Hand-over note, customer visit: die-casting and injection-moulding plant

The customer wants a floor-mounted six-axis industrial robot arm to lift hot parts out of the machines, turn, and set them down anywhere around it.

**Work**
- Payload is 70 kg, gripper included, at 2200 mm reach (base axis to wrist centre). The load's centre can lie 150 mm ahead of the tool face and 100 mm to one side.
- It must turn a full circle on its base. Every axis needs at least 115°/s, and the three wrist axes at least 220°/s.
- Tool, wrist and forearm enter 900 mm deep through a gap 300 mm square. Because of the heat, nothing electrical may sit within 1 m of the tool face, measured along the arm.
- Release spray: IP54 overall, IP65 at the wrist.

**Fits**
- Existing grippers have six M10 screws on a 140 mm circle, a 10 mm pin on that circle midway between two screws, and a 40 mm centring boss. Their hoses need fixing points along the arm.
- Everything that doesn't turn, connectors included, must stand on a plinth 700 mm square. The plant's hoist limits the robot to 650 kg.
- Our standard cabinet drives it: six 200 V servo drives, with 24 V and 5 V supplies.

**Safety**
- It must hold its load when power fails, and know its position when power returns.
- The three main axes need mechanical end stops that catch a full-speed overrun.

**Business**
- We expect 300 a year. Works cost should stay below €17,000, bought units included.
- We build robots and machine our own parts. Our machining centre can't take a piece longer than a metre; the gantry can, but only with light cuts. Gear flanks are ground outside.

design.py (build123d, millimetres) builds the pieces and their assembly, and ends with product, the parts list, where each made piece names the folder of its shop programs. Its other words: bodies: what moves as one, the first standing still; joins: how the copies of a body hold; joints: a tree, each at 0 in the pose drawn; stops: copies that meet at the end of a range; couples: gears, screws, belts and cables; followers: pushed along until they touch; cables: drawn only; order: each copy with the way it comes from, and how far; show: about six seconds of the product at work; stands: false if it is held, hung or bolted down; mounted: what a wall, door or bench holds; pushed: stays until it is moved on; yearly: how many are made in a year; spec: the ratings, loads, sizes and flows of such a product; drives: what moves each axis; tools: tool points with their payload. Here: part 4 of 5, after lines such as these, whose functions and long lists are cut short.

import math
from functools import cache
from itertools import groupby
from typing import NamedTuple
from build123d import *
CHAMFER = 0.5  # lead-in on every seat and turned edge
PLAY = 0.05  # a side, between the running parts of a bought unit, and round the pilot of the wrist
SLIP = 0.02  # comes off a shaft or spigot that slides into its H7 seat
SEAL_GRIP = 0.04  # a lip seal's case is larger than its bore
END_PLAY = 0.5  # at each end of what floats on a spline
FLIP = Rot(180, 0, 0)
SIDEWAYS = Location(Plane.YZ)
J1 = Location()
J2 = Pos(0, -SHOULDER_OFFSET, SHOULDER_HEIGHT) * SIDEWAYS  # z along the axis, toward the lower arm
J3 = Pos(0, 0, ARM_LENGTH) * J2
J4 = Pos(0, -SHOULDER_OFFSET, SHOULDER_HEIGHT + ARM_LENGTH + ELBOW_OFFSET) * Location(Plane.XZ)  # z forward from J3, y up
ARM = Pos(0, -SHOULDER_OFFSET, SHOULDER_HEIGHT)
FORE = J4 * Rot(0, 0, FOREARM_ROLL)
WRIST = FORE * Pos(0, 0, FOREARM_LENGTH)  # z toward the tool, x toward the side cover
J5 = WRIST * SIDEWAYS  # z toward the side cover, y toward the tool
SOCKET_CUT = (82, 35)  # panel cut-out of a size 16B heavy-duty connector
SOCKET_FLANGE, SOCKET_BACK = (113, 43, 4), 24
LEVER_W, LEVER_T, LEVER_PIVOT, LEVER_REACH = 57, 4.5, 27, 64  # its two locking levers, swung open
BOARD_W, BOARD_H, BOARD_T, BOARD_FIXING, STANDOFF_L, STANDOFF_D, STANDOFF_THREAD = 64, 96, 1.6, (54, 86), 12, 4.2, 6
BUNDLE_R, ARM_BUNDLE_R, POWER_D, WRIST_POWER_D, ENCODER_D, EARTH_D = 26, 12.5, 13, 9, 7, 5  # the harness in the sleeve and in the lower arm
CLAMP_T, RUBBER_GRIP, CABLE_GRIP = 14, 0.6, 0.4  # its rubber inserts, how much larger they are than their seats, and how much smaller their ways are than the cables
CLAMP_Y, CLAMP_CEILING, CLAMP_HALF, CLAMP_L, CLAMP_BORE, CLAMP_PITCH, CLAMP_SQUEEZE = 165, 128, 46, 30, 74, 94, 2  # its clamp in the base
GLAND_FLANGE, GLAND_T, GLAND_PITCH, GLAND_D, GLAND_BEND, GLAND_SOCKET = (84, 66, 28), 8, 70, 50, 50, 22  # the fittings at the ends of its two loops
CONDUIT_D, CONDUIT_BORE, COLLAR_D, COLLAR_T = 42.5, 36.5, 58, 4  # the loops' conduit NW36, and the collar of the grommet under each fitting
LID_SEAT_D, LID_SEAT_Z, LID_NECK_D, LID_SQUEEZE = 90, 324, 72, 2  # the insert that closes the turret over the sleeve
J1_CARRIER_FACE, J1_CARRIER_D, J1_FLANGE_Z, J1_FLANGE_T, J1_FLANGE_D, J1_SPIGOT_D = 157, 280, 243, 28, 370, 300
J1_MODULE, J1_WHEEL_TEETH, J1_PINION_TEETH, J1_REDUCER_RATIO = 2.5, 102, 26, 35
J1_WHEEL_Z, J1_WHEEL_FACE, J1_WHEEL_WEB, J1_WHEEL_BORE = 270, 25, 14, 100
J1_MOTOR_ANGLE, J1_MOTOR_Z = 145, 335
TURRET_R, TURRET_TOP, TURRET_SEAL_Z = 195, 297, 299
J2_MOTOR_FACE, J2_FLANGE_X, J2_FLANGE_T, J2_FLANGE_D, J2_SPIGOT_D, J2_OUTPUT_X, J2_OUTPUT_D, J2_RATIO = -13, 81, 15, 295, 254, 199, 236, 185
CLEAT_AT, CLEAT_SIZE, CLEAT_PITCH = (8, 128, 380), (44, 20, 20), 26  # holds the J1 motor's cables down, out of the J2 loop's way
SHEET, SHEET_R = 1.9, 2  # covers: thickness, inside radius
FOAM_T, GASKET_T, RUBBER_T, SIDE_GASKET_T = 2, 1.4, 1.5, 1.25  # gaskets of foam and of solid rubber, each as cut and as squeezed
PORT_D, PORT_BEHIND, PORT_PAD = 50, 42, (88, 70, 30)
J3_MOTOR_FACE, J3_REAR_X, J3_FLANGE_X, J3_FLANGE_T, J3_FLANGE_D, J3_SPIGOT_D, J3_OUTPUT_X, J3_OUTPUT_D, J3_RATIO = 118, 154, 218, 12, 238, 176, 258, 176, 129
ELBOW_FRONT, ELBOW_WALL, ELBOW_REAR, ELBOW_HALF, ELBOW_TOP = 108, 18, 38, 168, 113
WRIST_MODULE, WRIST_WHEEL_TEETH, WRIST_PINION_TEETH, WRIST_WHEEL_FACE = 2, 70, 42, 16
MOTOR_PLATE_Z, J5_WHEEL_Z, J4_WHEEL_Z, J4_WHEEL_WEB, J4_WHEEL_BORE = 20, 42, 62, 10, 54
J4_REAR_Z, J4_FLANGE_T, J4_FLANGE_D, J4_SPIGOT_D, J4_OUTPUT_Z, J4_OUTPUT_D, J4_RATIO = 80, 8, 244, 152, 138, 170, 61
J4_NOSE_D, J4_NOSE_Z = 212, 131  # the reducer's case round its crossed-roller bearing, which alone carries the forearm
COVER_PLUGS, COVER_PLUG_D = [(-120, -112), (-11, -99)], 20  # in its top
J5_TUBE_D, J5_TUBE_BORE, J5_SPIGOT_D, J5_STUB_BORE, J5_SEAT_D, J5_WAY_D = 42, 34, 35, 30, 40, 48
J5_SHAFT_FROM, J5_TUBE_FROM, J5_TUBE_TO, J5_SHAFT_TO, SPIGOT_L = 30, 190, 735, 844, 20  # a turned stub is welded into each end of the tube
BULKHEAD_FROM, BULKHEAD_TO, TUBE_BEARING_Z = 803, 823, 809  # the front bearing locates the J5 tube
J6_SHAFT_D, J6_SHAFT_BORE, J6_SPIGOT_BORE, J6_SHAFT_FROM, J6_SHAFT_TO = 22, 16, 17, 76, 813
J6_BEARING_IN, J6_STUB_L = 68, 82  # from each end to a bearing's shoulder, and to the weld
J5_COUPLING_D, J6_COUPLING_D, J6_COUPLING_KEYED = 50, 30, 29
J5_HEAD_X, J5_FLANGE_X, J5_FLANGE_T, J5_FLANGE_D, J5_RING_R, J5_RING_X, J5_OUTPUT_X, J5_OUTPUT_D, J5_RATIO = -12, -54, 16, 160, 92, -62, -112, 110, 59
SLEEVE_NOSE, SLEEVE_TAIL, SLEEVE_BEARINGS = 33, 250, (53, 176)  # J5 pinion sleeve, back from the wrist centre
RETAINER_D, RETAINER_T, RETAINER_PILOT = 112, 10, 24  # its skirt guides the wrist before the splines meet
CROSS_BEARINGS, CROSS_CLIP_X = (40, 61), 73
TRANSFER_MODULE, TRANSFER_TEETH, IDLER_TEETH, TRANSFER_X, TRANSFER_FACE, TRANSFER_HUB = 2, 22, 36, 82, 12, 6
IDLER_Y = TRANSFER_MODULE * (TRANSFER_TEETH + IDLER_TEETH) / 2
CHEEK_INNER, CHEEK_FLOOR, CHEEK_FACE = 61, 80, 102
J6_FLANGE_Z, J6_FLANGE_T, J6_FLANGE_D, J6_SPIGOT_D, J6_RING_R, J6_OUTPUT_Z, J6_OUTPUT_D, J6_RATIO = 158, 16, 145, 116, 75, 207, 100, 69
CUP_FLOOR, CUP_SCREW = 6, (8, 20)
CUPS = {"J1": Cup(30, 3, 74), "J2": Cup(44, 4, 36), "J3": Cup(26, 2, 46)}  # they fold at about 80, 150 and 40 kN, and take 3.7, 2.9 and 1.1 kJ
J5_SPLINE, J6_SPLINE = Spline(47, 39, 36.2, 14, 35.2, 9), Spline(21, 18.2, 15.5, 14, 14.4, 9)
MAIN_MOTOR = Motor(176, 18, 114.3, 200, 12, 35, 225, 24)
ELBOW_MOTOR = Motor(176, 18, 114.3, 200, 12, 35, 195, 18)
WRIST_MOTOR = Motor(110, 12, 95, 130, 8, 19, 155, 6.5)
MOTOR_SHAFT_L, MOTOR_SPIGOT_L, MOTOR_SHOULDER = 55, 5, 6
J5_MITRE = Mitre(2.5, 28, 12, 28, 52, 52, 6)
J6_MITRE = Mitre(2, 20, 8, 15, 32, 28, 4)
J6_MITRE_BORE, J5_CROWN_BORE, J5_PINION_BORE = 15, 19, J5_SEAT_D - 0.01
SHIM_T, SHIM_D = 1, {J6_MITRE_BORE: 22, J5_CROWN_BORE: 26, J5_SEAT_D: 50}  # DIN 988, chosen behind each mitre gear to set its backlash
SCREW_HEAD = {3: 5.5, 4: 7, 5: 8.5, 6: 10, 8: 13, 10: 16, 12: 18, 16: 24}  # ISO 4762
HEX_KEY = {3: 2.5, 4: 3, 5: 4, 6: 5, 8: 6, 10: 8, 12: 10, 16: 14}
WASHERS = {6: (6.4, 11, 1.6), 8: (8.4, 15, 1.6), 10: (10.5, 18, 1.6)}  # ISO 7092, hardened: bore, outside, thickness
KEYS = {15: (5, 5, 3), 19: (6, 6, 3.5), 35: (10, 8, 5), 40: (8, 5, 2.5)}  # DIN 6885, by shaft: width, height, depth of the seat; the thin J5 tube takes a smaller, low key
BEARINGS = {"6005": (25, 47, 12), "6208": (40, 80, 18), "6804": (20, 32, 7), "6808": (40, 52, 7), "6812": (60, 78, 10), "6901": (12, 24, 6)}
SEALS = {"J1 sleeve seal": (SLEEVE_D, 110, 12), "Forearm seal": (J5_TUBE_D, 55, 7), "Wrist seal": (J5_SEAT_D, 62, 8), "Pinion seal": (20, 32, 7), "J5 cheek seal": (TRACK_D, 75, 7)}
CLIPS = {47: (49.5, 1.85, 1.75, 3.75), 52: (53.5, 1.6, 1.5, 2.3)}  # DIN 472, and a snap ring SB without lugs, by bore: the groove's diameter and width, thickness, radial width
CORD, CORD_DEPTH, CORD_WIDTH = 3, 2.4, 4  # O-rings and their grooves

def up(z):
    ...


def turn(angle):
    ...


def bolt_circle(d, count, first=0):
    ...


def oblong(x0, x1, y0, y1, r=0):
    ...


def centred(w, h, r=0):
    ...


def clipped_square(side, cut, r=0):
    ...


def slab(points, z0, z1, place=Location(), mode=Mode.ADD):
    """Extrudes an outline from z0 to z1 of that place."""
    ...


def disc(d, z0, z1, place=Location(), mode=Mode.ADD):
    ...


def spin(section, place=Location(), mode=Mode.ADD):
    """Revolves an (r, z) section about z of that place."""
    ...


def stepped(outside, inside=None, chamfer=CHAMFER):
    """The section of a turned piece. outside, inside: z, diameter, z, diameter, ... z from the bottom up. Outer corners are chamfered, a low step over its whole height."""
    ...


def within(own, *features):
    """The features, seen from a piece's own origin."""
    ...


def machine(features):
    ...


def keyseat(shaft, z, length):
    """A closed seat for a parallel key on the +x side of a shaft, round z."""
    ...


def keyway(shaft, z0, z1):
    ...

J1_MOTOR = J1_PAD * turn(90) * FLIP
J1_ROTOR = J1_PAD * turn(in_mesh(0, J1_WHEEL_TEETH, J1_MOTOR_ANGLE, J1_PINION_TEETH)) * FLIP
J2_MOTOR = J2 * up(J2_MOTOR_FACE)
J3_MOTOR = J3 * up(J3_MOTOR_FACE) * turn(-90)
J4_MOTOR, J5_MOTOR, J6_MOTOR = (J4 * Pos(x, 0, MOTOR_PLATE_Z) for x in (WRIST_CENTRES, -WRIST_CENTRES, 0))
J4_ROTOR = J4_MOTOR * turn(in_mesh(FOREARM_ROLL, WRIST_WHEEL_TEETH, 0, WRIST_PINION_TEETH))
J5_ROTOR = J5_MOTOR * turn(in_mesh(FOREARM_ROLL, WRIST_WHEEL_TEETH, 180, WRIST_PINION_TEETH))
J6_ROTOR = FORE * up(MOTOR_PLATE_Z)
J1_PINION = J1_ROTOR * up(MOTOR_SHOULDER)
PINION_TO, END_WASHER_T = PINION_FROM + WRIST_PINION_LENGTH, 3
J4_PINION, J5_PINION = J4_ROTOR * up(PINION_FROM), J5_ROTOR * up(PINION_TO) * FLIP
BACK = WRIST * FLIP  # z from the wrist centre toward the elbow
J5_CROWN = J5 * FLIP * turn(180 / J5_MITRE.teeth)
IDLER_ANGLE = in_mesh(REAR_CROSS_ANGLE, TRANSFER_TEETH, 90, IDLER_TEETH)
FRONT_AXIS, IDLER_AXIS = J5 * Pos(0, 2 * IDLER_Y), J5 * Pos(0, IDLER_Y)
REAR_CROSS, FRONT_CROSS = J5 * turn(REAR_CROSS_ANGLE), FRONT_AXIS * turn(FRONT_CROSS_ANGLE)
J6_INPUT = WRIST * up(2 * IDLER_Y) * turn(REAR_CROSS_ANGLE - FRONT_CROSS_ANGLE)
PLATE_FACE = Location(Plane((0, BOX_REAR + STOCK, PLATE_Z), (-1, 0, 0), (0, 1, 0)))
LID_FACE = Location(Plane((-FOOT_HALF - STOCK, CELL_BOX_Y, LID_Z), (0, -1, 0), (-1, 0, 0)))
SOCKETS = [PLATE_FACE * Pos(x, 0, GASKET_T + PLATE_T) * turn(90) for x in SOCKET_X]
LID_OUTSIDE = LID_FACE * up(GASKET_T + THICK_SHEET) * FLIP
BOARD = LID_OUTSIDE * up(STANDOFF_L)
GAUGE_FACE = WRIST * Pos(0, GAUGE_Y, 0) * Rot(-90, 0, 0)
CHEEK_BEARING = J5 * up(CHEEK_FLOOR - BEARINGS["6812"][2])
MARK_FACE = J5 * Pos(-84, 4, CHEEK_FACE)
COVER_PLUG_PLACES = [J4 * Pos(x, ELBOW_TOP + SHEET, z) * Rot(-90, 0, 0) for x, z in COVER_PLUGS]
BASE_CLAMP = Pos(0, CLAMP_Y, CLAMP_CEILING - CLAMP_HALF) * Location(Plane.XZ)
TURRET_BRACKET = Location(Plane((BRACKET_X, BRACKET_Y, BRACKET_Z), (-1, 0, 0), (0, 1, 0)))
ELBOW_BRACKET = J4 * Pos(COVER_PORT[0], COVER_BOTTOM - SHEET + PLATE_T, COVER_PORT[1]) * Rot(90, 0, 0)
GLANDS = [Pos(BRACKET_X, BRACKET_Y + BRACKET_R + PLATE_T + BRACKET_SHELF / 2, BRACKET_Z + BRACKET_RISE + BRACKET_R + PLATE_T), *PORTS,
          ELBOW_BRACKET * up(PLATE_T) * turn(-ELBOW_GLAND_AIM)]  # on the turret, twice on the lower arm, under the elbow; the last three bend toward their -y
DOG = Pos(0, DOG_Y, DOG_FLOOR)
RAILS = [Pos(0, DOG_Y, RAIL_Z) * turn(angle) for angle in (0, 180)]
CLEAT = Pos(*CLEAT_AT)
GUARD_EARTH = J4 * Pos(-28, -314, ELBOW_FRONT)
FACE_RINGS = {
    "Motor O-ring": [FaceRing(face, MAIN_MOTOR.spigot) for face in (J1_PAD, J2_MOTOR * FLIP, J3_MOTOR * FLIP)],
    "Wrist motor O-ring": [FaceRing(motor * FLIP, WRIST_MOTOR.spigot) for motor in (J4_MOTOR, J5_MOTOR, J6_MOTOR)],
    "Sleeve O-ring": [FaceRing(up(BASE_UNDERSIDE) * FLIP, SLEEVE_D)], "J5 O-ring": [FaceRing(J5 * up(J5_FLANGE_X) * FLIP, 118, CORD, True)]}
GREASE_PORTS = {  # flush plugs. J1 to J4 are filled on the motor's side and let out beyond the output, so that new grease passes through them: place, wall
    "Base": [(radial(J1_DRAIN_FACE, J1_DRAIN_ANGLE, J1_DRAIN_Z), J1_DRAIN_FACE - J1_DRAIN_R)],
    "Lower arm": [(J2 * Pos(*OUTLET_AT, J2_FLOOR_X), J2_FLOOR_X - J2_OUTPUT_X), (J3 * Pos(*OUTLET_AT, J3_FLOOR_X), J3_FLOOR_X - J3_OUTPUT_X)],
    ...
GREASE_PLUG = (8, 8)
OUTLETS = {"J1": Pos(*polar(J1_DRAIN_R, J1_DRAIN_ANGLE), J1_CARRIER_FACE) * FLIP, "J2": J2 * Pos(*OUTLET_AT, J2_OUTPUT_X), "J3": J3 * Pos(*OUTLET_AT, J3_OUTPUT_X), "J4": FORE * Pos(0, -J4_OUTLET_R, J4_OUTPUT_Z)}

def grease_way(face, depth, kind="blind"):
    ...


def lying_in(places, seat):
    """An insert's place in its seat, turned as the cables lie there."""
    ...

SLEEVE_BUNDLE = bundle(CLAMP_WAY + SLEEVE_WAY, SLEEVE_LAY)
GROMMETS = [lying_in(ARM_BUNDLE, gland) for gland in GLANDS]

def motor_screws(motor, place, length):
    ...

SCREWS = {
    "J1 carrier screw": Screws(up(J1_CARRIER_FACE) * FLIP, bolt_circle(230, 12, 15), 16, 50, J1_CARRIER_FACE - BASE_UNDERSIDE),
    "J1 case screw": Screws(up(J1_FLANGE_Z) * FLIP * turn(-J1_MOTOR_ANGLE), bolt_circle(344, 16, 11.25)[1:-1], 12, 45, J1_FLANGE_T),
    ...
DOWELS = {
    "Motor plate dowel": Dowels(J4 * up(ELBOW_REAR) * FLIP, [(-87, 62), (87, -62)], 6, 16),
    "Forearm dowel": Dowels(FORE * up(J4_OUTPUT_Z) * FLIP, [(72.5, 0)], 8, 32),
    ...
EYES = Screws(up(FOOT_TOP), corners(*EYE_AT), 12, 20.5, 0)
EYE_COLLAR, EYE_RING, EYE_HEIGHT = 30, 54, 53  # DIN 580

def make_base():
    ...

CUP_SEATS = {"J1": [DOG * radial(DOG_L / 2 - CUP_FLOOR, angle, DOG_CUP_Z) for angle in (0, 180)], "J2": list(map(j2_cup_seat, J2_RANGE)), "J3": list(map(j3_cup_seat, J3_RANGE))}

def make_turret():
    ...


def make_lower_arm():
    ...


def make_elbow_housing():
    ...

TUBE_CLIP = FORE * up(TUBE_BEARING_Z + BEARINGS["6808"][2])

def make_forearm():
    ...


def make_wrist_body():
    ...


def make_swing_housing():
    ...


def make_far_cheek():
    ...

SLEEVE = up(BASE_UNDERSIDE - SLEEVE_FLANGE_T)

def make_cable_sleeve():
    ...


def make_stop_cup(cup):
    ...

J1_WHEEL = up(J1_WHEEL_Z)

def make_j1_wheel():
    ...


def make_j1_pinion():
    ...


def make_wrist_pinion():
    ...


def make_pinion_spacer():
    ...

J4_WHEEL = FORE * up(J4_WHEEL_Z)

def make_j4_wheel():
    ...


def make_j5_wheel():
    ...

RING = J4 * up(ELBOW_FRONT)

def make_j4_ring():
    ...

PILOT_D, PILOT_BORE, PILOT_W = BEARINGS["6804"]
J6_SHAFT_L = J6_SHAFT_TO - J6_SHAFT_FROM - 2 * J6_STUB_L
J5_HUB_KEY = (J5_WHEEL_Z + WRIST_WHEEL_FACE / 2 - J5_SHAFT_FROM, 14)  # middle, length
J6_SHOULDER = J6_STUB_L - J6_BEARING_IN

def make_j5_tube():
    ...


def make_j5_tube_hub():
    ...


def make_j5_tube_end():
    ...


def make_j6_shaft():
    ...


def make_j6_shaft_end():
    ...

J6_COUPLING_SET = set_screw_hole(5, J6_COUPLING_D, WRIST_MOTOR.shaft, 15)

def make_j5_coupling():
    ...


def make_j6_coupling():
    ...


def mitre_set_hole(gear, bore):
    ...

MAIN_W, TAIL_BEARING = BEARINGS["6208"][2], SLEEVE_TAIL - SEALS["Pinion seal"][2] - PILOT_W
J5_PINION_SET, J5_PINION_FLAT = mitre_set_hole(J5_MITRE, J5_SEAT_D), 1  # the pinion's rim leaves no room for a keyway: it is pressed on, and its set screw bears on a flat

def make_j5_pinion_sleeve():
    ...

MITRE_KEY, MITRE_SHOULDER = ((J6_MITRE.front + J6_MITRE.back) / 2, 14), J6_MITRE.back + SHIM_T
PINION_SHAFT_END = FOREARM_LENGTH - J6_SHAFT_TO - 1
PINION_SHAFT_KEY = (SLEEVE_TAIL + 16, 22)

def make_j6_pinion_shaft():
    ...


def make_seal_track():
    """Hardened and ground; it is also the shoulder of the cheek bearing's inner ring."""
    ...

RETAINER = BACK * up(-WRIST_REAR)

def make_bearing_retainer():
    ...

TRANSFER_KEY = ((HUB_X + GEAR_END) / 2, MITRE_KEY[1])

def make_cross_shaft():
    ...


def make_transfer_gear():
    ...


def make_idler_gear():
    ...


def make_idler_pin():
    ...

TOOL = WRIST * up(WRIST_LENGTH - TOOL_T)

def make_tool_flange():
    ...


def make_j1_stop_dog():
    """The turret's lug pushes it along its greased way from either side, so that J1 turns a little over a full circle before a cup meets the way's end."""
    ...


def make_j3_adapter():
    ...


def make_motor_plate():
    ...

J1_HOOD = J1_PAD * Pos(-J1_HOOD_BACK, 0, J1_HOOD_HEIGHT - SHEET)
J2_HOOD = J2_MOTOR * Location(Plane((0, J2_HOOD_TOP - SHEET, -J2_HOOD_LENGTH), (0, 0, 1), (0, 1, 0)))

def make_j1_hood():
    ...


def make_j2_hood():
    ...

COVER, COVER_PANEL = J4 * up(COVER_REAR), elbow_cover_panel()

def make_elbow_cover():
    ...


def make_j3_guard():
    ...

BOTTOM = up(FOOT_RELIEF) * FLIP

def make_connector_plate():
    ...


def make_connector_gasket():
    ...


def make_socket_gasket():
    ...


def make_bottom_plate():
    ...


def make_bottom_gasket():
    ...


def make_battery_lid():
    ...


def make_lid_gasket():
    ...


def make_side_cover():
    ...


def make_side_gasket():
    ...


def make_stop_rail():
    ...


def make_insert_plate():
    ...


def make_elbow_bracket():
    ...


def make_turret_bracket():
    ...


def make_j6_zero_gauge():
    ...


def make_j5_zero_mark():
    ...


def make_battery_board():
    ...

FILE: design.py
def running_room(steps, z0, z1):
    """The bore, from z0 to z1, in which a stepped part runs."""
    room = [z0]
    for k in range(1, len(steps), 2):
        last = k + 2 >= len(steps)
        end = z1 if last else steps[k + 1] + math.copysign(PLAY, steps[k] - steps[k + 2])
        if end > z0 and room[-1] < z1:
            room += [steps[k] + 2 * PLAY, min(end, z1)]
    return tuple(room)


def cord_groove(d, z):
    """The steps of an O-ring groove in a spigot of that diameter."""
    return d - SLIP, z, d - 2 * CORD_DEPTH, z + CORD_WIDTH, d - SLIP


class Reducer(NamedTuple):
    """A cycloidal reducer with its own main bearings and output seal: case, output carrier and input shaft."""
    kind: str
    ratio: float
    torque: tuple  # rated, and allowed while starting and stopping; N m
    place: Location
    case: tuple
    output: tuple
    shaft: tuple
    bore: tuple  # of the input shaft
    kg: tuple
    case_holes: list
    output_holes: list
    shaft_holes: list = ()
    cord: tuple = ()  # spigot diameter, start of its groove


J1_CORD, J2_CORD, J3_CORD, J4_CORD = (J1_SPIGOT_D, 247), (J2_SPIGOT_D, 66), (J3_SPIGOT_D, 200), (J4_SPIGOT_D, 94)
REDUCERS = {
    "J1": Reducer(
        "hollow cycloidal reducer with main bearings", J1_REDUCER_RATIO, (1960, 4900), J1,
        (166, 320, J1_FLANGE_Z - J1_FLANGE_T, J1_FLANGE_D, J1_FLANGE_Z, *cord_groove(*J1_CORD), 256), (J1_CARRIER_FACE, J1_CARRIER_D - SLIP, 190, 292, 225, J1_CARRIER_D, 262),
        (170, 132, 200, 140, 230, 132, J1_WHEEL_Z, J1_WHEEL_BORE - SLIP, J1_WHEEL_Z + 6), (170, 92, J1_WHEEL_Z + 6), (20, 31, 5),
        [SCREWS["J1 case screw"].clear()], [SCREWS["J1 carrier screw"].tapped(), grease_way(OUTLETS["J1"], 105, "through")], [SCREWS["J1 wheel screw"].tapped()], J1_CORD),
    "J2": Reducer(
        "cycloidal reducer with main bearings", J2_RATIO, (3724, 9310), J2,
        (54, *cord_groove(*J2_CORD), J2_FLANGE_X, J2_FLANGE_D, J2_FLANGE_X + J2_FLANGE_T, J2_SPIGOT_D, 185), (58, 210, 100, 200, 150, J2_OUTPUT_D - SLIP, J2_OUTPUT_X),
        (-5, 56, 50, 40, 100, 48, 120, 40, 170), (-5, MAIN_MOTOR.shaft, 44, 0, 170), (17, 25.5, 1.5),
        [SCREWS["J2 case screw"].clear()], [SCREWS["J2 outer screw"].tapped(), SCREWS["J2 inner screw"].tapped(), grease_way(OUTLETS["J2"], J2_OUTPUT_X - 58, "through")], cord=J2_CORD),
    "J3": Reducer(
        "cycloidal reducer with main bearings and holes for an adapter", J3_RATIO, (1600, 4000), J3,
        (J3_REAR_X, *cord_groove(*J3_CORD), J3_FLANGE_X, J3_FLANGE_D, J3_FLANGE_X + J3_FLANGE_T, 200, 248), (158, 124, 180, 116, 226, J3_OUTPUT_D - SLIP, J3_OUTPUT_X),
        (126, 56, 182, 40, 200, 46, 210, 40, 235), (126, ELBOW_MOTOR.shaft, 175, 0, 235), (11, 9, 1),
        [SCREWS["J3 case screw"].clear(), SCREWS["J3 adapter screw"].tapped()], [SCREWS["J3 outer screw"].tapped(), SCREWS["J3 inner screw"].tapped(), grease_way(OUTLETS["J3"], J3_OUTPUT_X - 158, "through")], cord=J3_CORD),
    "J4": Reducer(
        "hollow cycloidal reducer with a crossed-roller main bearing of 186 pitch, C 70 kN and C0 120 kN, for a tilting moment of 2450 N m and 4900 at a stop", J4_RATIO, (490, 1225), J4,
        (J4_REAR_Z, *cord_groove(*J4_CORD), ELBOW_FRONT, J4_FLANGE_D - SLIP, ELBOW_FRONT + J4_FLANGE_T, J4_NOSE_D, J4_NOSE_Z), (82, 132, 90, 124, 112, 186, 127, J4_OUTPUT_D - SLIP, J4_OUTPUT_Z),
        (73, J4_WHEEL_BORE - SLIP, J4_WHEEL_Z + WRIST_WHEEL_FACE, 76, 100, 82, 110, 76, 130), (73, 48, 130), (5.3, 6, 1.2),
        [SCREWS["J4 ring screw"].clear()], [SCREWS["Forearm screw"].tapped(), DOWELS["Forearm dowel"].holes(True), grease_way(OUTLETS["J4"], J4_OUTPUT_Z - 82, "through")], [SCREWS["J4 wheel screw"].tapped()], J4_CORD),
    "J5": Reducer(
        "cycloidal reducer with main bearings and input shaft", J5_RATIO, (412, 1029), J5_CROWN,
        (-J5_FLANGE_X, J5_FLANGE_D - SLIP, J5_FLANGE_T - J5_FLANGE_X, 132, 104), (58, 110, 70, 100, 85, J5_OUTPUT_D - SLIP, -J5_OUTPUT_X),
        (J5_MITRE.front, J5_CROWN_BORE - SLIP, J5_MITRE.back + SHIM_T, 32, 68, 44, 82, 32, 88), None, (2.6, 3.3, 0.4),
        [SCREWS["J5 case screw"].tapped()], [SCREWS["J5 output screw"].tapped(), DOWELS["J5 output dowel"].holes()]),
    "J6": Reducer(
        "cycloidal reducer with main bearings and input shaft", J6_RATIO, (245, 612), J6_INPUT * up(-2 * IDLER_Y),
        (155, J6_SPIGOT_D - SLIP, J6_FLANGE_Z, J6_FLANGE_D, J6_FLANGE_Z + J6_FLANGE_T, 120, 198), (157, 100, 168, 92, 180, J6_OUTPUT_D - SLIP, J6_OUTPUT_Z),
        (2 * IDLER_Y + J6_MITRE.front, J6_MITRE_BORE - SLIP, 2 * IDLER_Y + MITRE_SHOULDER, 24, 170, 30, 180, 24, 196), None, (1.4, 2.2, 0.2),
        [SCREWS["J6 case screw"].clear()], [SCREWS["Tool flange screw"].tapped(), DOWELS["Tool flange dowel"].holes()]),
}


def make_reducer_case(unit):
    with BuildPart() as part:
        spin(stepped(unit.case, running_room(unit.output, unit.case[0], unit.case[-1])))
        machine(within(unit.place, *unit.case_holes))
    return part.part


def make_reducer_output(unit):
    hollow = unit.bore is not None and len(unit.bore) == 3
    end = unit.output[-1]
    room = running_room(unit.shaft, unit.output[0], min(unit.shaft[-1] + 1, end))
    with BuildPart() as part:
        spin(stepped(unit.output, room if room[-1] == end else (*room, unit.bore[1] if hollow else 0, end)))
        machine(within(unit.place, *unit.output_holes))
    return part.part


def shaft_key(shaft, z, length):
    width, height, depth = KEYS[shaft]
    slab(centred(width, length, width / 2), 0, height, Pos(shaft / 2 - depth, 0, z) * SIDEWAYS)


INPUT_KEYS = {J5_CROWN_BORE: PINION_SHAFT_KEY[1], J6_MITRE_BORE: MITRE_KEY[1]}  # their lengths, by shaft


def make_reducer_input(unit):
    with BuildPart() as part:
        spin(stepped(unit.shaft, unit.bore))
        machine(within(unit.place, *unit.shaft_holes))
        if unit.bore is None:
            machine([keyseat(round(unit.shaft[1]), (unit.shaft[0] + unit.shaft[2] - SHIM_T) / 2, INPUT_KEYS[round(unit.shaft[1])])])
        elif len(unit.bore) > 3:
            keyway(unit.bore[1], unit.bore[0], unit.bore[2])
    return part.part


def motor_levels(motor):
    """Where stator, brake and encoder end."""
    return -round(0.64 * motor.length), -round(0.84 * motor.length), -motor.length


def rotor_steps(motor):
    stator, brake, end = motor_levels(motor)
    drum_d, land = round(0.56 * motor.side), motor.shaft + 5
    return (end + 8, round(0.36 * motor.side), end + 11, 12, brake, land, brake + 12, round(0.66 * motor.side), brake + 18, land, stator + 16, drum_d, -motor.flange - 10, land, MOTOR_SHOULDER, motor.shaft - SLIP, MOTOR_SHAFT_L)


def motor_body(motor):
    return clipped_square(motor.side - 4, 0.293 * (motor.side - 4), 5)


def motor_plugs(motor):
    """The mouths of the power and brake plug and of the encoder plug; z points out of them."""
    stator, brake, _ = motor_levels(motor)
    if motor is WRIST_MOTOR:
        return [Pos(x, -motor.side / 2 - 12, brake - 12) * Rot(90, 0, 0) for x in (-16, 16)]  # beside the encoder, so that the plugs pass behind the J3 motor and its adapter
    return [Pos(26, motor.side / 2 + 14, z) * SIDEWAYS for z in (stator + 32, (stator + brake) / 2)]


def plug_body(motor, mouth, d):
    if motor is WRIST_MOTOR:
        disc(d - 6, -12, 0, mouth)
        slab(oblong(-16, 16, -13, 16, 3), -31, -12, mouth)
    else:
        disc(d, -30, 0, mouth)
        slab(oblong(-18, 14, -15, 15, 3), -62, -28, mouth)


def make_motor_stator(motor):
    stator = motor_levels(motor)[0]
    with BuildPart() as part:
        slab(clipped_square(motor.side, 0.07 * motor.side, 3), -motor.flange, 0)
        slab(motor_body(motor), stator, -motor.flange)
        spin(stepped((0, motor.spigot - SLIP, MOTOR_SPIGOT_L)))
        if motor is not WRIST_MOTOR:
            plug_body(motor, motor_plugs(motor)[0], 28)
        spin(stepped(running_room(rotor_steps(motor), stator, MOTOR_SPIGOT_L)[:-1] + (MOTOR_SPIGOT_L,), chamfer=0), mode=Mode.SUBTRACT)
        machine([motor_screws(motor, Location(), 0).clear()])
    return part.part


def make_motor_brake(motor):
    stator, brake, _ = motor_levels(motor)
    with BuildPart() as part:
        slab(motor_body(motor), brake, stator)
        for mouth, d in list(zip(motor_plugs(motor), (28, 22)))[motor is not WRIST_MOTOR:]:
            plug_body(motor, mouth, d)
        spin(stepped(running_room(rotor_steps(motor), brake, stator), chamfer=0), mode=Mode.SUBTRACT)
    return part.part


def make_motor_encoder(motor):
    _, brake, end = motor_levels(motor)
    with BuildPart() as part:
        spin(stepped((end, round(0.62 * motor.side), brake), (end, 0, end + 4, round(0.36 * motor.side) + 8, brake - 4, motor.shaft + 8, brake), 2))
    return part.part


def shaft_end_thread(motor):
    return within(J4_ROTOR, SCREWS["J4 pinion screw"].tapped()) if motor is WRIST_MOTOR else within(J1_ROTOR, SCREWS["J1 pinion screw"].tapped())


def make_motor_rotor(motor):
    with BuildPart() as part:
        spin(stepped(rotor_steps(motor)))
        shaft_key(motor.shaft, 31, 40)
        machine(shaft_end_thread(motor))
    return part.part


def make_mitre_gear(gear, bore):
    """The teeth taper to the apex at the origin; a tooth and the keyway lie on +x. Their lengthwise curve isn't drawn"""
    cone = gear.module * gear.teeth / math.sqrt(2)
    toe, root = 1 - gear.face / cone, -1.25 * gear.module

    def on_back_cone(height, scale=1.0):
        return scale * (cone + height) / math.sqrt(2), scale * (cone - height) / math.sqrt(2)

    def section(scale):
        heights, side = (root - 0.4, -0.5 * gear.module, 0, 0.5 * gear.module, 0.95 * gear.module), []
        for height in heights:
            pressure = math.acos(min(cone * math.cos(math.radians(20)) / (cone + height), 1))
            half = (cone + height) * ((math.pi / 4 - 0.05) * gear.module / cone + 0.0149 - math.tan(pressure) + pressure)
            r, z = on_back_cone(height, scale)
            side.append((r, scale * half, z))
        return Wire.make_polygon([*side, *((r, -y, z) for r, y, z in reversed(side))])

    heel_root, toe_root, rim = on_back_cone(root), on_back_cone(root, toe), on_back_cone(root - 2)
    tooth = Solid.make_loft([section(toe + 0.004), section(0.996)], ruled=True)
    with BuildPart() as part:
        spin([(bore / 2, gear.front), (toe_root[0] + toe_root[1] - gear.front if gear.front > toe_root[1] else toe_root[0] - 1, gear.front), toe_root, heel_root, rim,
              (gear.hub / 2, rim[1]), (gear.hub / 2, gear.back), (bore / 2 + CHAMFER, gear.back), (bore / 2, gear.back - CHAMFER)])
        add([tooth.moved(turn(k * 360 / gear.teeth)) for k in range(gear.teeth)])
        if bore in KEYS:
            keyway(bore, 0, gear.back)
        machine([mitre_set_hole(gear, bore)])
    return part.part


def bearing_split(name):
    bore, outside, _ = BEARINGS[name]
    return bore + 0.32 * (outside - bore)


def make_inner_ring(name):
    bore, _, width = BEARINGS[name]
    with BuildPart() as part:
        spin(stepped((0, bearing_split(name), width / 3, bearing_split(name) + 2, 2 * width / 3, bearing_split(name), width), (0, bore, width), 0.3))
    return part.part


def make_outer_ring(name):
    _, outside, width = BEARINGS[name]
    with BuildPart() as part:
        spin(stepped((0, outside, width), running_room((0, bearing_split(name), width / 3, bearing_split(name) + 2, 2 * width / 3, bearing_split(name), width), 0, width), 0.3))
    return part.part


def make_lip_seal(shaft, bore, width):
    r, outer = shaft / 2, (bore + SEAL_GRIP) / 2
    with BuildPart() as part:
        spin([(outer, 0), (outer, width), (r + 0.8, width), (r + 0.8, width - 2), (r - 0.2, 2), (r - 0.2, 1.4), (r + 1.6, 1), (r + 2.2, width - 1.8), (outer - 1.6, width - 1.8), (outer - 1.6, 0)])
    return part.part


def make_o_ring(bore, cord=CORD):
    with BuildPart() as part:
        Torus((bore + cord) / 2, cord / 2)
    return part.part


def make_circlip(bore):
    groove, _, t, width = CLIPS[bore]
    with BuildPart() as part:
        spin(oblong(groove / 2 - width, groove / 2, 0, t))
        slab(oblong(0, bore, -4, 4), 0, t, mode=Mode.SUBTRACT)
    return part.part


def make_key(shaft, length):
    with BuildPart() as part:
        shaft_key(shaft, 0, length)
    return part.part


def socket_hexagon(size, z0, z1):
    slab(bolt_circle(HEX_KEY[size] / math.cos(math.pi / 6), 6), z0, z1, mode=Mode.SUBTRACT)


@cache
def make_cap_screw(size, length):
    r, head = size / 2, SCREW_HEAD[size] / 2
    with BuildPart() as part:
        spin([(0, -length), (r - 0.05 * size, -length), (r, 0.05 * size - length), (r, 0), (head, 0), (head, 0.9 * size), (head - 0.1 * size, size), (0, size)])
        socket_hexagon(size, 0.45 * size, size)
    return part.part


def make_set_screw(size, length):
    with BuildPart() as part:
        spin(stepped((-length, size, 0), chamfer=0.15 * size))
        slab(bolt_circle(size / 2 / math.cos(math.pi / 6), 6), -0.4 * size, 0, mode=Mode.SUBTRACT)
    return part.part


def make_nut():
    with BuildPart() as part:
        slab(bolt_circle(10 / math.cos(math.pi / 6), 6), 0, 5.2)
        spin(stepped((0, 11.6, 5.2), (0, 6, 5.2)), mode=Mode.INTERSECT)
    return part.part


def make_ring_piece(outside, inside=None, chamfer=0.0):
    """A dowel, washer, shim or standoff."""
    with BuildPart() as part:
        spin(stepped(outside, inside, chamfer))
    return part.part


def make_washer(bore, outside, t):
    return make_ring_piece((0, outside, t), (0, bore, t))


def make_lifting_eye():
    with BuildPart() as part:
        spin([(0, -EYES.length), (EYES.size / 2, -EYES.length), (EYES.size / 2, 0), (EYE_COLLAR / 2, 0), (EYE_COLLAR / 2, 4), (10, 10), (0, 10)])
        with Locations(Location(Plane.XZ.shift_origin((0, 0, EYE_HEIGHT - EYE_RING / 2 + 0.5)))):
            Torus((EYE_RING + EYE_COLLAR) / 4, (EYE_RING - EYE_COLLAR) / 4)
    return part.part


CABLE_SIZES = [d for power in (POWER_D,) * 3 + (WRIST_POWER_D,) * 3 for d in (power, ENCODER_D)]


SLEEVE_LANES, ARM_LANES = bolt_circle(2 * BUNDLE_R, len(CABLE_SIZES)), [(0, 0), *bolt_circle(2 * ARM_BUNDLE_R, 8, 45)]  # in the arm, J3's power cable lies in the middle and the earth lead last in the ring


def cable_insert(steps, ways):
    """A split rubber insert that grips each cable in a hole of its own."""
    with BuildPart() as part:
        spin(stepped(steps, chamfer=1))
        for (x, y), d in ways:
            disc(d - CABLE_GRIP, steps[0], steps[-1], Pos(x, y), Mode.SUBTRACT)
    return part.part


SLEEVE_WAYS, ARM_WAYS = [*zip(SLEEVE_LANES, CABLE_SIZES), ((0, 0), EARTH_D)], list(zip(ARM_LANES, CABLE_SIZES[4:]))
GROMMET_STEPS = (-CLAMP_T, PORT_D + RUBBER_GRIP, 0, COLLAR_D, COLLAR_T)


def make_cable_clamp():
    end = CLAMP_L / 2
    return cable_insert((-end - 3, CLAMP_BORE + 8, -end, CLAMP_BORE + CLAMP_SQUEEZE, end, CLAMP_BORE + 8, end + 3), SLEEVE_WAYS)


def make_clamp_half():
    with BuildPart() as part:
        slab(oblong(-CLAMP_PITCH / 2 - 11, CLAMP_PITCH / 2 + 11, 0, CLAMP_HALF, 1), -CLAMP_L / 2, CLAMP_L / 2)
        disc(CLAMP_BORE, -CLAMP_L, CLAMP_L, mode=Mode.SUBTRACT)
        machine(within(BASE_CLAMP, SCREWS["Clamp screw"].clear()))
    return part.part


def make_turret_insert():
    return cable_insert((LID_SEAT_Z - J1_MOTOR_Z, LID_SEAT_D + RUBBER_GRIP, LID_SQUEEZE, LID_NECK_D, 10), SLEEVE_WAYS)


def make_grommet():
    return cable_insert(GROMMET_STEPS, ARM_WAYS)


def make_bracket_grommet():
    return cable_insert(GROMMET_STEPS, [*ARM_WAYS, (ARM_LANES[-1], EARTH_D)])


def make_gland(bend):
    """A split fitting in which the end of a conduit is held but can swivel, and which squeezes the collar of the grommet under its flange."""
    mouth = Pos(0, -bend, GLAND_T + bend) * Rot(90 if bend else 0, 0, 0)
    with BuildPart() as part:
        slab(centred(*GLAND_FLANGE), 0, GLAND_T)
        if bend:
            revolve(Face(Wire.make_circle(GLAND_D / 2 - 1), [Wire.make_circle(CONDUIT_BORE / 2)]).moved(up(GLAND_T)), Axis((0, -bend, GLAND_T), (1, 0, 0)), 90)
        spin(stepped((0, GLAND_D, GLAND_SOCKET), (0, CONDUIT_BORE, 2, CONDUIT_D + 0.5, GLAND_SOCKET)), mouth)
        spin(stepped((0, COLLAR_D + 1, COLLAR_T - RUBBER_GRIP, CONDUIT_BORE, GLAND_T), chamfer=0), mode=Mode.SUBTRACT)
        machine(within(GLANDS[0], SCREWS["Turret gland screw"].clear()))
    return part.part


def make_cable_cleat():
    length, width, height = CLEAT_SIZE
    with BuildPart() as part:
        slab(centred(length, width, 3), 0, height)
        for side, d in ((1, POWER_D), (-1, ENCODER_D)):
            disc(d - CABLE_GRIP, -width, width, Pos(side * CLEAT_PITCH / 2, 0, height / 2) * Location(Plane.XZ), Mode.SUBTRACT)
        machine(within(CLEAT, SCREWS["Cleat screw"].clear()))
    return part.part


def make_cover_plug():
    return make_ring_piece((-6, COVER_PLUG_D - 1, -SHEET - 2, COVER_PLUG_D + 2, -SHEET, COVER_PLUG_D, 0, COVER_PLUG_D + 8, 4), chamfer=1)


def make_socket():
    with BuildPart() as part:
        slab(centred(*SOCKET_FLANGE), 0, SOCKET_FLANGE[2])
        slab(centred(93, SOCKET_FLANGE[1], 5), SOCKET_FLANGE[2], 29)
        slab(centred(SOCKET_CUT[0] - 2, SOCKET_CUT[1] - 2, 3), -SOCKET_BACK, 0)
        outer, inner, start = LEVER_W / 2, LEVER_W / 2 - LEVER_T, LEVER_PIVOT - 6
        for end in (turn(0), turn(180)):
            disc(8, -outer, outer, end * Pos(LEVER_PIVOT, 0, 21) * Location(Plane.XZ))
            slab([(start, -outer), (LEVER_REACH, -outer, 4), (LEVER_REACH, outer, 4), (start, outer), (start, inner), (LEVER_REACH - 6, inner), (LEVER_REACH - 6, -inner), (start, -inner)], 15, 27, end)
        slab(centred(*SOCKET_CUT, 3), 14, 29, mode=Mode.SUBTRACT)
        machine(within(SOCKETS[-1] * up(GASKET_T), SCREWS["Signal socket screw"].clear()))
    return part.part


def fitted(name):
    screws = SCREWS[name]
    return [place * make_cap_screw(screws.size, screws.length) for place in screws.places()]


def under_heads(name, bore, outside, t):
    return several(make_washer(bore, outside, t), [place * up(-t) for place in SCREWS[name].places()])


def washers(name):
    return under_heads(name, *WASHERS[SCREWS[name].size])


def end_washers(name, *screws):
    return [washer for screw in screws for washer in under_heads(screw, *END_WASHERS[name])]


def shims(bore, places, back):
    return several(make_washer(bore, SHIM_D[bore], SHIM_T), [place * up(back) for place in places])


def pinned(name):
    pins = DOWELS[name]
    pin = make_ring_piece((0, pins.d, pins.length), chamfer=CHAMFER)
    return [place * pin for place in pins.places()]


def several(piece, places):
    return [place * piece for place in places]

MOTORS = {"Main": (MAIN_MOTOR, [J1_MOTOR, J2_MOTOR], [J1_ROTOR, J2_MOTOR]), "Elbow": (ELBOW_MOTOR, [J3_MOTOR], [J3 * up(J3_MOTOR_FACE)]),
          "Wrist": (WRIST_MOTOR, [J4_MOTOR, J5_MOTOR, J6_MOTOR], [J4_ROTOR, J5_ROTOR, J6_ROTOR])}
J5_HUB, J6_SHAFT = FORE * up(J5_SHAFT_FROM), FORE * up(J6_SHAFT_FROM + J6_STUB_L)
J6_ENDS = [J6_SHAFT * FLIP, J6_SHAFT * up(J6_SHAFT_L)]
J5_COUPLING = BACK * up(SLEEVE_TAIL - J5_SPLINE.reach + END_PLAY)
J6_COUPLINGS = [J6_ROTOR * up(MOTOR_SHAFT_L - J6_COUPLING_KEYED), BACK * up(PINION_SHAFT_END - J6_COUPLING_KEYED)]
CROSS_SHAFTS = [REAR_CROSS, FRONT_CROSS]
J6_MITRES = [BACK, *CROSS_SHAFTS, J6_INPUT]
IDLER = IDLER_AXIS * up(TRANSFER_X) * turn(IDLER_ANGLE)
BEARING_PLACES = {
    "6005": [shaft * up(x) for shaft in CROSS_SHAFTS for x in CROSS_BEARINGS], "6208": [BACK * up(z) for z in SLEEVE_BEARINGS],
    "6804": [BACK * up(SLEEVE_NOSE), BACK * up(TAIL_BEARING), *(end * up(J6_SHOULDER) for end in J6_ENDS)], "6808": [FORE * up(ELBOW_REAR - BEARINGS["6808"][2]), FORE * up(TUBE_BEARING_Z)],
    "6812": [CHEEK_BEARING], "6901": [IDLER, IDLER * up(BEARINGS["6901"][2])]}
SEAL_PLACES = {"J1 sleeve seal": up(TURRET_SEAL_Z), "Forearm seal": FORE * up(J4_OUTPUT_Z + 1), "Wrist seal": RETAINER * up(RETAINER_T - SEALS["Wrist seal"][2]), "Pinion seal": BACK * up(TAIL_BEARING + PILOT_W),
               "J5 cheek seal": CHEEK_BEARING * FLIP}
KEY_PLACES = {  # shaft, length, places
    "Key 8x5x14": (J5_SEAT_D, J5_HUB_KEY[1], [J5_HUB * up(J5_HUB_KEY[0])]),
    "Key 6x6x22": (WRIST_MOTOR.shaft, PINION_SHAFT_KEY[1], [BACK * up(PINION_SHAFT_KEY[0]), J5_CROWN * up((J5_MITRE.front + J5_MITRE.back) / 2)]),
    "Key 5x5x14": (J6_MITRE_BORE, MITRE_KEY[1], [BACK * up(MITRE_KEY[0]), *(shaft * up(z) for shaft in CROSS_SHAFTS for z in (MITRE_KEY[0], TRANSFER_KEY[0])), J6_INPUT * up(MITRE_KEY[0])])}
SET_SCREWS = {  # length, shaft, hole, hubs
    "J6 coupling set screw": (5, WRIST_MOTOR.shaft - SLIP, J6_COUPLING_SET, J6_COUPLINGS), "J5 mitre pinion set screw": (6, J5_SEAT_D - 2 * J5_PINION_FLAT, J5_PINION_SET, [BACK]),
    "J5 mitre wheel set screw": (16, J5_CROWN_BORE - SLIP, mitre_set_hole(J5_MITRE, J5_CROWN_BORE), [J5_CROWN]),
    "J6 mitre gear set screw": (6, J6_MITRE_BORE - SLIP, mitre_set_hole(J6_MITRE, J6_MITRE_BORE), J6_MITRES)}
END_WASHERS = {"J1 pinion washer": (8.4, 44, END_WASHER_T), "Wrist pinion washer": (6.4, 28, END_WASHER_T), "Gear washer": (5.3, 20, 1.5), "Idler washer": (5.3, 15, 1.5), "Keeper washer": (5.3, 15, 1.5)}
WASHED = [name for name, screws in SCREWS.items() if screws.washed]  # heads that bear on cast aluminium


def set_screws(name):
    length, shaft, hole, hubs = SET_SCREWS[name]
    return several(make_set_screw(hole.d, length), [hub * hole.face * up(shaft / 2 + length - hole.face.position.Y) for hub in hubs])


def keys(name):
    shaft, length, places = KEY_PLACES[name]
    return several(make_key(shaft, length), places)


def o_ring(axis):
    unit = REDUCERS[axis]
    return unit.place * up(unit.cord[1] + CORD_WIDTH / 2) * make_o_ring(unit.cord[0] - 2 * CORD_DEPTH)


def face_rings(name):
    return [ring.face * up(-ring.depth / 2) * make_o_ring(ring.bore, ring.cord) for ring in FACE_RINGS[name]]


PLUG_PLACES = [place * up(-1) for ports in GREASE_PORTS.values() for place, _ in ports]


if __name__ == "__main__":
    assembly = Compound(children=[
        J1 * make_base(),  # Base-1
        J1 * make_turret(),  # Turret-1
        ARM * make_lower_arm(),  # Lower arm-1
        J4 * make_elbow_housing(),  # Elbow housing-1
        FORE * make_forearm(),  # Forearm-1
        WRIST * make_wrist_body(),  # Wrist body-1
        WRIST * make_swing_housing(),  # Swing housing-1
        J5 * make_far_cheek(),  # Far cheek-1
        SLEEVE * make_cable_sleeve(),  # Cable sleeve-1
        J1_WHEEL * make_j1_wheel(),  # J1 wheel-1
        J1_PINION * make_j1_pinion(),  # J1 pinion-1
        J4_WHEEL * make_j4_wheel(),  # J4 wheel-1
        FORE * up(J5_WHEEL_Z) * make_j5_wheel(),  # J5 wheel-1
        RING * make_j4_ring(),  # J4 ring-1
        J5_HUB * make_j5_tube_hub(),  # J5 tube hub-1
        FORE * up(J5_TUBE_FROM) * make_j5_tube(),  # J5 tube-1
        FORE * up(J5_TUBE_TO) * make_j5_tube_end(),  # J5 tube end-1
        J6_SHAFT * make_j6_shaft(),  # J6 shaft-1
        *several(make_j6_shaft_end(), J6_ENDS),  # J6 shaft end
        J5_COUPLING * make_j5_coupling(),  # J5 coupling-1
        BACK * make_j5_pinion_sleeve(),  # J5 pinion sleeve-1
        BACK * make_j6_pinion_shaft(),  # J6 pinion shaft-1
        RETAINER * make_bearing_retainer(),  # Bearing retainer-1
        IDLER * make_idler_gear(),  # Idler gear-1
        IDLER_AXIS * up(CHEEK_FLOOR) * make_idler_pin(),  # Idler pin-1
        TOOL * make_tool_flange(),  # Tool flange-1
        J3_MOTOR * make_j3_adapter(),  # J3 adapter-1
        J6_MOTOR * make_motor_plate(),  # Motor plate-1
        J1_HOOD * make_j1_hood(),  # J1 hood-1
        J2_HOOD * make_j2_hood(),  # J2 hood-1
        COVER * make_elbow_cover(),  # Elbow cover-1
        RING * make_j3_guard(),  # J3 guard-1
        PLATE_FACE * up(GASKET_T) * make_connector_plate(),  # Connector plate-1
        PLATE_FACE * make_connector_gasket(),  # Connector gasket-1
        LID_FACE * up(GASKET_T) * make_battery_lid(),  # Battery lid-1
        LID_FACE * make_lid_gasket(),  # Lid gasket-1
        J5 * up(CHEEK_FACE + SIDE_GASKET_T) * make_side_cover(),  # Side cover-1
        J5 * up(CHEEK_FACE) * make_side_gasket(),  # Side gasket-1
        GAUGE_FACE * make_j6_zero_gauge(),  # J6 zero gauge-1
        MARK_FACE * make_j5_zero_mark(),  # J5 zero mark-1
        BOARD * make_battery_board(),  # Battery board-1
        BOTTOM * up(GASKET_T) * make_bottom_plate(),  # Bottom plate-1
        BOTTOM * make_bottom_gasket(),  # Bottom gasket-1
        DOG * make_j1_stop_dog(),  # J1 stop dog-1
        *several(make_stop_rail(), RAILS),  # Stop rail
        *several(make_stop_cup(CUPS["J1"]), CUP_SEATS["J1"]),  # J1 stop cup
        *several(make_stop_cup(CUPS["J2"]), CUP_SEATS["J2"]),  # J2 stop cup
        *several(make_stop_cup(CUPS["J3"]), CUP_SEATS["J3"]),  # J3 stop cup
        up(J1_MOTOR_Z) * make_insert_plate(),  # Insert plate-1
        TURRET_BRACKET * make_turret_bracket(),  # Turret bracket-1
        ELBOW_BRACKET * make_elbow_bracket(),  # Elbow bracket-1
        J5 * make_seal_track(),  # Seal track-1
        *several(make_pinion_spacer(), [J4_ROTOR, J5_ROTOR]),  # Pinion spacer
        *several(make_wrist_pinion(), [J4_PINION, J5_PINION]),  # Wrist pinion
        *several(make_j6_coupling(), J6_COUPLINGS),  # J6 coupling
        *several(make_cross_shaft(), CROSS_SHAFTS),  # Cross shaft
        *several(make_transfer_gear(), [shaft * up(TRANSFER_X) for shaft in CROSS_SHAFTS]),  # Transfer gear
        REDUCERS["J1"].place * make_reducer_case(REDUCERS["J1"]),  # J1 reducer case-1
        REDUCERS["J1"].place * make_reducer_output(REDUCERS["J1"]),  # J1 reducer output-1
        REDUCERS["J1"].place * make_reducer_input(REDUCERS["J1"]),  # J1 reducer input-1
        REDUCERS["J2"].place * make_reducer_case(REDUCERS["J2"]),  # J2 reducer case-1
        REDUCERS["J2"].place * make_reducer_output(REDUCERS["J2"]),  # J2 reducer output-1
        REDUCERS["J2"].place * make_reducer_input(REDUCERS["J2"]),  # J2 reducer input-1
        REDUCERS["J3"].place * make_reducer_case(REDUCERS["J3"]),  # J3 reducer case-1
        REDUCERS["J3"].place * make_reducer_output(REDUCERS["J3"]),  # J3 reducer output-1
        REDUCERS["J3"].place * make_reducer_input(REDUCERS["J3"]),  # J3 reducer input-1
        REDUCERS["J4"].place * make_reducer_case(REDUCERS["J4"]),  # J4 reducer case-1
        REDUCERS["J4"].place * make_reducer_output(REDUCERS["J4"]),  # J4 reducer output-1
        REDUCERS["J4"].place * make_reducer_input(REDUCERS["J4"]),  # J4 reducer input-1
        REDUCERS["J5"].place * make_reducer_case(REDUCERS["J5"]),  # J5 reducer case-1
        REDUCERS["J5"].place * make_reducer_output(REDUCERS["J5"]),  # J5 reducer output-1
        REDUCERS["J5"].place * make_reducer_input(REDUCERS["J5"]),  # J5 reducer input-1
        REDUCERS["J6"].place * make_reducer_case(REDUCERS["J6"]),  # J6 reducer case-1
        REDUCERS["J6"].place * make_reducer_output(REDUCERS["J6"]),  # J6 reducer output-1
        REDUCERS["J6"].place * make_reducer_input(REDUCERS["J6"]),  # J6 reducer input-1
        o_ring("J1"),  # J1 O-ring-1
        o_ring("J2"),  # J2 O-ring-1
        o_ring("J3"),  # J3 O-ring-1
        o_ring("J4"),  # J4 O-ring-1
        *face_rings("Motor O-ring"),  # Motor O-ring
        *face_rings("Wrist motor O-ring"),  # Wrist motor O-ring
        *face_rings("Sleeve O-ring"),  # Sleeve O-ring
        *face_rings("J5 O-ring"),  # J5 O-ring
        *several(make_set_screw(*GREASE_PLUG), PLUG_PLACES),  # Grease plug
        GUARD_EARTH * FLIP * make_nut(),  # Earth nut-1
        *shims(J6_MITRE_BORE, J6_MITRES, J6_MITRE.back),  # Mitre shim
        *shims(J5_SEAT_D, [BACK], J5_MITRE.back),  # J5 pinion shim
        *shims(J5_CROWN_BORE, [J5_CROWN], J5_MITRE.back),  # J5 wheel shim
        *several(make_motor_stator(MAIN_MOTOR), MOTORS["Main"][1]),  # Main motor stator
        *several(make_motor_brake(MAIN_MOTOR), MOTORS["Main"][1]),  # Main motor brake
        *several(make_motor_encoder(MAIN_MOTOR), MOTORS["Main"][1]),  # Main motor encoder
        *several(make_motor_rotor(MAIN_MOTOR), MOTORS["Main"][2]),  # Main motor rotor
        *several(make_motor_stator(ELBOW_MOTOR), MOTORS["Elbow"][1]),  # Elbow motor stator
        *several(make_motor_brake(ELBOW_MOTOR), MOTORS["Elbow"][1]),  # Elbow motor brake
        *several(make_motor_encoder(ELBOW_MOTOR), MOTORS["Elbow"][1]),  # Elbow motor encoder
        *several(make_motor_rotor(ELBOW_MOTOR), MOTORS["Elbow"][2]),  # Elbow motor rotor
        *several(make_motor_stator(WRIST_MOTOR), MOTORS["Wrist"][1]),  # Wrist motor stator
        *several(make_motor_brake(WRIST_MOTOR), MOTORS["Wrist"][1]),  # Wrist motor brake
        *several(make_motor_encoder(WRIST_MOTOR), MOTORS["Wrist"][1]),  # Wrist motor encoder
        *several(make_motor_rotor(WRIST_MOTOR), MOTORS["Wrist"][2]),  # Wrist motor rotor
        BACK * make_mitre_gear(J5_MITRE, J5_PINION_BORE),  # J5 mitre pinion-1
        J5_CROWN * make_mitre_gear(J5_MITRE, J5_CROWN_BORE),  # J5 mitre wheel-1
        *several(make_mitre_gear(J6_MITRE, J6_MITRE_BORE), J6_MITRES),  # J6 mitre gear
        *several(make_inner_ring("6005"), BEARING_PLACES["6005"]),  # Bearing 6005 inner ring
        *several(make_outer_ring("6005"), BEARING_PLACES["6005"]),  # Bearing 6005 outer ring
        *several(make_inner_ring("6208"), BEARING_PLACES["6208"]),  # Bearing 6208 inner ring
        *several(make_outer_ring("6208"), BEARING_PLACES["6208"]),  # Bearing 6208 outer ring
        *several(make_inner_ring("6804"), BEARING_PLACES["6804"]),  # Bearing 6804 inner ring
        *several(make_outer_ring("6804"), BEARING_PLACES["6804"]),  # Bearing 6804 outer ring
        *several(make_inner_ring("6808"), BEARING_PLACES["6808"]),  # Bearing 6808 inner ring
        *several(make_outer_ring("6808"), BEARING_PLACES["6808"]),  # Bearing 6808 outer ring
        *several(make_inner_ring("6812"), BEARING_PLACES["6812"]),  # Bearing 6812 inner ring
        *several(make_outer_ring("6812"), BEARING_PLACES["6812"]),  # Bearing 6812 outer ring
        *several(make_inner_ring("6901"), BEARING_PLACES["6901"]),  # Bearing 6901 inner ring
        *several(make_outer_ring("6901"), BEARING_PLACES["6901"]),  # Bearing 6901 outer ring
        SEAL_PLACES["J1 sleeve seal"] * make_lip_seal(*SEALS["J1 sleeve seal"]),  # J1 sleeve seal-1
        SEAL_PLACES["Pinion seal"] * make_lip_seal(*SEALS["Pinion seal"]),  # Pinion seal-1
        SEAL_PLACES["Forearm seal"] * make_lip_seal(*SEALS["Forearm seal"]),  # Forearm seal-1
        SEAL_PLACES["Wrist seal"] * make_lip_seal(*SEALS["Wrist seal"]),  # Wrist seal-1
        SEAL_PLACES["J5 cheek seal"] * make_lip_seal(*SEALS["J5 cheek seal"]),  # J5 cheek seal-1
        *several(make_circlip(BEARINGS["6005"][1]), [shaft * up(CROSS_CLIP_X) for shaft in CROSS_SHAFTS]),  # Circlip
        TUBE_CLIP * make_circlip(BEARINGS["6808"][1]),  # Forearm snap ring-1
        *end_washers("Gear washer", "Rear gear screw", "Front gear screw"),  # Gear washer
        *end_washers("Idler washer", "Idler screw"),  # Idler washer
        *end_washers("Keeper washer", "Keeper screw"),  # Keeper washer
        *end_washers("J1 pinion washer", "J1 pinion screw"),  # J1 pinion washer
        *end_washers("Wrist pinion washer", "J4 pinion screw", "J5 pinion screw"),  # Wrist pinion washer
        *washers("Forearm screw"),  # Forearm washer
        *washers("Wrist screw"),  # Wrist washer
        *washers("J5 case screw"),  # J5 case washer
        *washers("J5 output screw"),  # J5 output washer
        *washers("Cheek screw"),  # Cheek washer
        *several(make_grommet(), GROMMETS[1:3]),  # Grommet
        *several(make_bracket_grommet(), GROMMETS[::3]),  # Bracket grommet
        GLANDS[0] * make_gland(0),  # Straight gland-1
        *several(make_gland(GLAND_BEND), GLANDS[1:]),  # Bent gland
        lying_in(SLEEVE_BUNDLE, BASE_CLAMP) * make_cable_clamp(),  # Cable clamp-1
        *several(make_clamp_half(), [BASE_CLAMP, BASE_CLAMP * turn(180)]),  # Clamp half
        lying_in(SLEEVE_BUNDLE, up(J1_MOTOR_Z)) * make_turret_insert(),  # Turret insert-1
        CLEAT * make_cable_cleat(),  # Cable cleat-1
        *several(make_cover_plug(), COVER_PLUG_PLACES),  # Cover plug
        *several(make_ring_piece((0, STANDOFF_D, STANDOFF_L), (0, 0, STANDOFF_L - STANDOFF_THREAD, 3, STANDOFF_L)), [LID_OUTSIDE * Pos(x, y) for x, y in SCREWS["Board screw"].at]),  # Standoff
        *several(make_lifting_eye(), [place * turn(45 + 90 * k) for k, place in enumerate(EYES.places())]),  # Lifting eye
        *several(make_socket_gasket(), SOCKETS),  # Socket gasket
        *several(up(GASKET_T) * make_socket(), SOCKETS[:3]),  # Power socket
        SOCKETS[3] * up(GASKET_T) * make_socket(),  # Wrist power socket-1
        SOCKETS[4] * up(GASKET_T) * make_socket(),  # Signal socket-1
        *keys("Key 8x5x14"),  # Key 8x5x14
        *keys("Key 6x6x22"),  # Key 6x6x22
        *keys("Key 5x5x14"),  # Key 5x5x14
        *set_screws("J6 coupling set screw"),  # J6 coupling set screw
        *set_screws("J5 mitre pinion set screw"),  # J5 mitre pinion set screw
        *set_screws("J5 mitre wheel set screw"),  # J5 mitre wheel set screw
        *set_screws("J6 mitre gear set screw"),  # J6 mitre gear set screw
        *pinned("Motor plate dowel"),  # Motor plate dowel
        *pinned("Forearm dowel"),  # Forearm dowel
        *pinned("Wrist dowel"),  # Wrist dowel
        *pinned("Cheek dowel"),  # Cheek dowel
        *pinned("J5 output dowel"),  # J5 output dowel
        *pinned("Tool flange dowel"),  # Tool flange dowel
        *fitted("J1 carrier screw"),  # J1 carrier screw
        *fitted("J1 case screw"),  # J1 case screw
        *fitted("J1 wheel screw"),  # J1 wheel screw
        *fitted("Sleeve screw"),  # Sleeve screw
        *fitted("J1 motor screw"),  # J1 motor screw
        *fitted("J1 hood screw"),  # J1 hood screw
        *several(make_cap_screw(*CUP_SCREW), [seat * up(CUP_FLOOR) for seats in CUP_SEATS.values() for seat in seats]),  # Cup screw
        *fitted("Base earth screw"),  # Base earth screw
        *fitted("Inner earth screw"),  # Inner earth screw
        *fitted("Arm earth screw"),  # Arm earth screw
        *fitted("Lug plug"),  # Lug plug
        *fitted("J1 grease plug"),  # J1 grease plug
        *fitted("J2 case screw"),  # J2 case screw
        *fitted("J2 outer screw"),  # J2 outer screw
        *fitted("J2 inner screw"),  # J2 inner screw
        *fitted("J2 motor screw"),  # J2 motor screw
        *fitted("J2 hood screw"),  # J2 hood screw
        *fitted("Barrel thread plug"),  # Barrel thread plug
        *fitted("J2 grease plug"),  # J2 grease plug
        *fitted("J3 case screw"),  # J3 case screw
        *fitted("J3 outer screw"),  # J3 outer screw
        *fitted("J3 inner screw"),  # J3 inner screw
        *fitted("J3 adapter screw"),  # J3 adapter screw
        *fitted("J3 motor screw"),  # J3 motor screw
        *fitted("J4 ring screw"),  # J4 ring screw
        *fitted("J4 wheel screw"),  # J4 wheel screw
        *fitted("Motor plate screw"),  # Motor plate screw
        *fitted("J4 motor screw"),  # J4 motor screw
        *fitted("J5 motor screw"),  # J5 motor screw
        *fitted("J6 motor screw"),  # J6 motor screw
        *fitted("J4 grease plug"),  # J4 grease plug
        *fitted("Cover near screw"),  # Cover near screw
        *fitted("Cover far screw"),  # Cover far screw
        *fitted("Cover side screw"),  # Cover side screw
        *fitted("Guard screw"),  # Guard screw
        *fitted("Earth screw"),  # Earth screw
        *fitted("Forearm screw"),  # Forearm screw
        *fitted("Wrist screw"),  # Wrist screw
        *fitted("Retainer screw"),  # Retainer screw
        *fitted("J5 case screw"),  # J5 case screw
        *fitted("J5 output screw"),  # J5 output screw
        *fitted("Cheek screw"),  # Cheek screw
        *fitted("Rear gear screw"),  # Rear gear screw
        *fitted("Front gear screw"),  # Front gear screw
        *fitted("Idler screw"),  # Idler screw
        *fitted("Side cover screw"),  # Side cover screw
        *fitted("Mark screw"),  # Mark screw
        *fitted("J6 grease plug"),  # J6 grease plug
        *fitted("Gauge screw"),  # Gauge screw
        *fitted("J6 case screw"),  # J6 case screw
        *fitted("Tool flange screw"),  # Tool flange screw
        *fitted("Connector plate screw"),  # Connector plate screw
        *fitted("Bottom plate screw"),  # Bottom plate screw
        *fitted("Battery lid screw"),  # Battery lid screw
        *fitted("Power socket screw"),  # Power socket screw
        *fitted("Signal socket screw"),  # Signal socket screw
        *fitted("Board screw"),  # Board screw
        *fitted("Rail screw"),  # Rail screw
        *fitted("Cleat screw"),  # Cleat screw
        *fitted("Clamp screw"),  # Clamp screw
        *fitted("Insert plate screw"),  # Insert plate screw
        *fitted("Turret bracket screw"),  # Turret bracket screw
        *fitted("Elbow bracket screw"),  # Elbow bracket screw
        *fitted("Turret gland screw"),  # Turret gland screw
        *fitted("Low gland screw"),  # Low gland screw
        *fitted("High gland screw"),  # High gland screw
        *fitted("Elbow gland screw"),  # Elbow gland screw
        *fitted("J1 pinion screw"),  # J1 pinion screw
        *fitted("J4 pinion screw"),  # J4 pinion screw
        *fitted("J5 pinion screw"),  # J5 pinion screw
        *fitted("Keeper screw"),  # Keeper screw
        *fitted("Cover top screw"),  # Cover top screw
    ])


# ================================================================ the product
def way(place, x=0, y=0, z=1):
    """A direction of that place, in the product's frame."""
    return [round(v, 6) for v in Plane(place).from_local_coords((x, y, z)) - place.position]


def spot(place, x=0, y=0, z=0):
    return [round(v, 3) for v in (place * Pos(x, y, z)).position]


def copies(*names):
    """All copies of these sets of screws or dowels."""
    return [f"{name}-{k + 1}" for name in names for k in range(len({**SCREWS, **DOWELS}[name].at))]


def washer_name(screw):
    return screw.replace("screw", "washer")


def washer_copies(*screws):
    return [washer_name(copy) for copy in copies(*screws)]


def firsts(*names):
    return [f"{name}-1" for name in names]
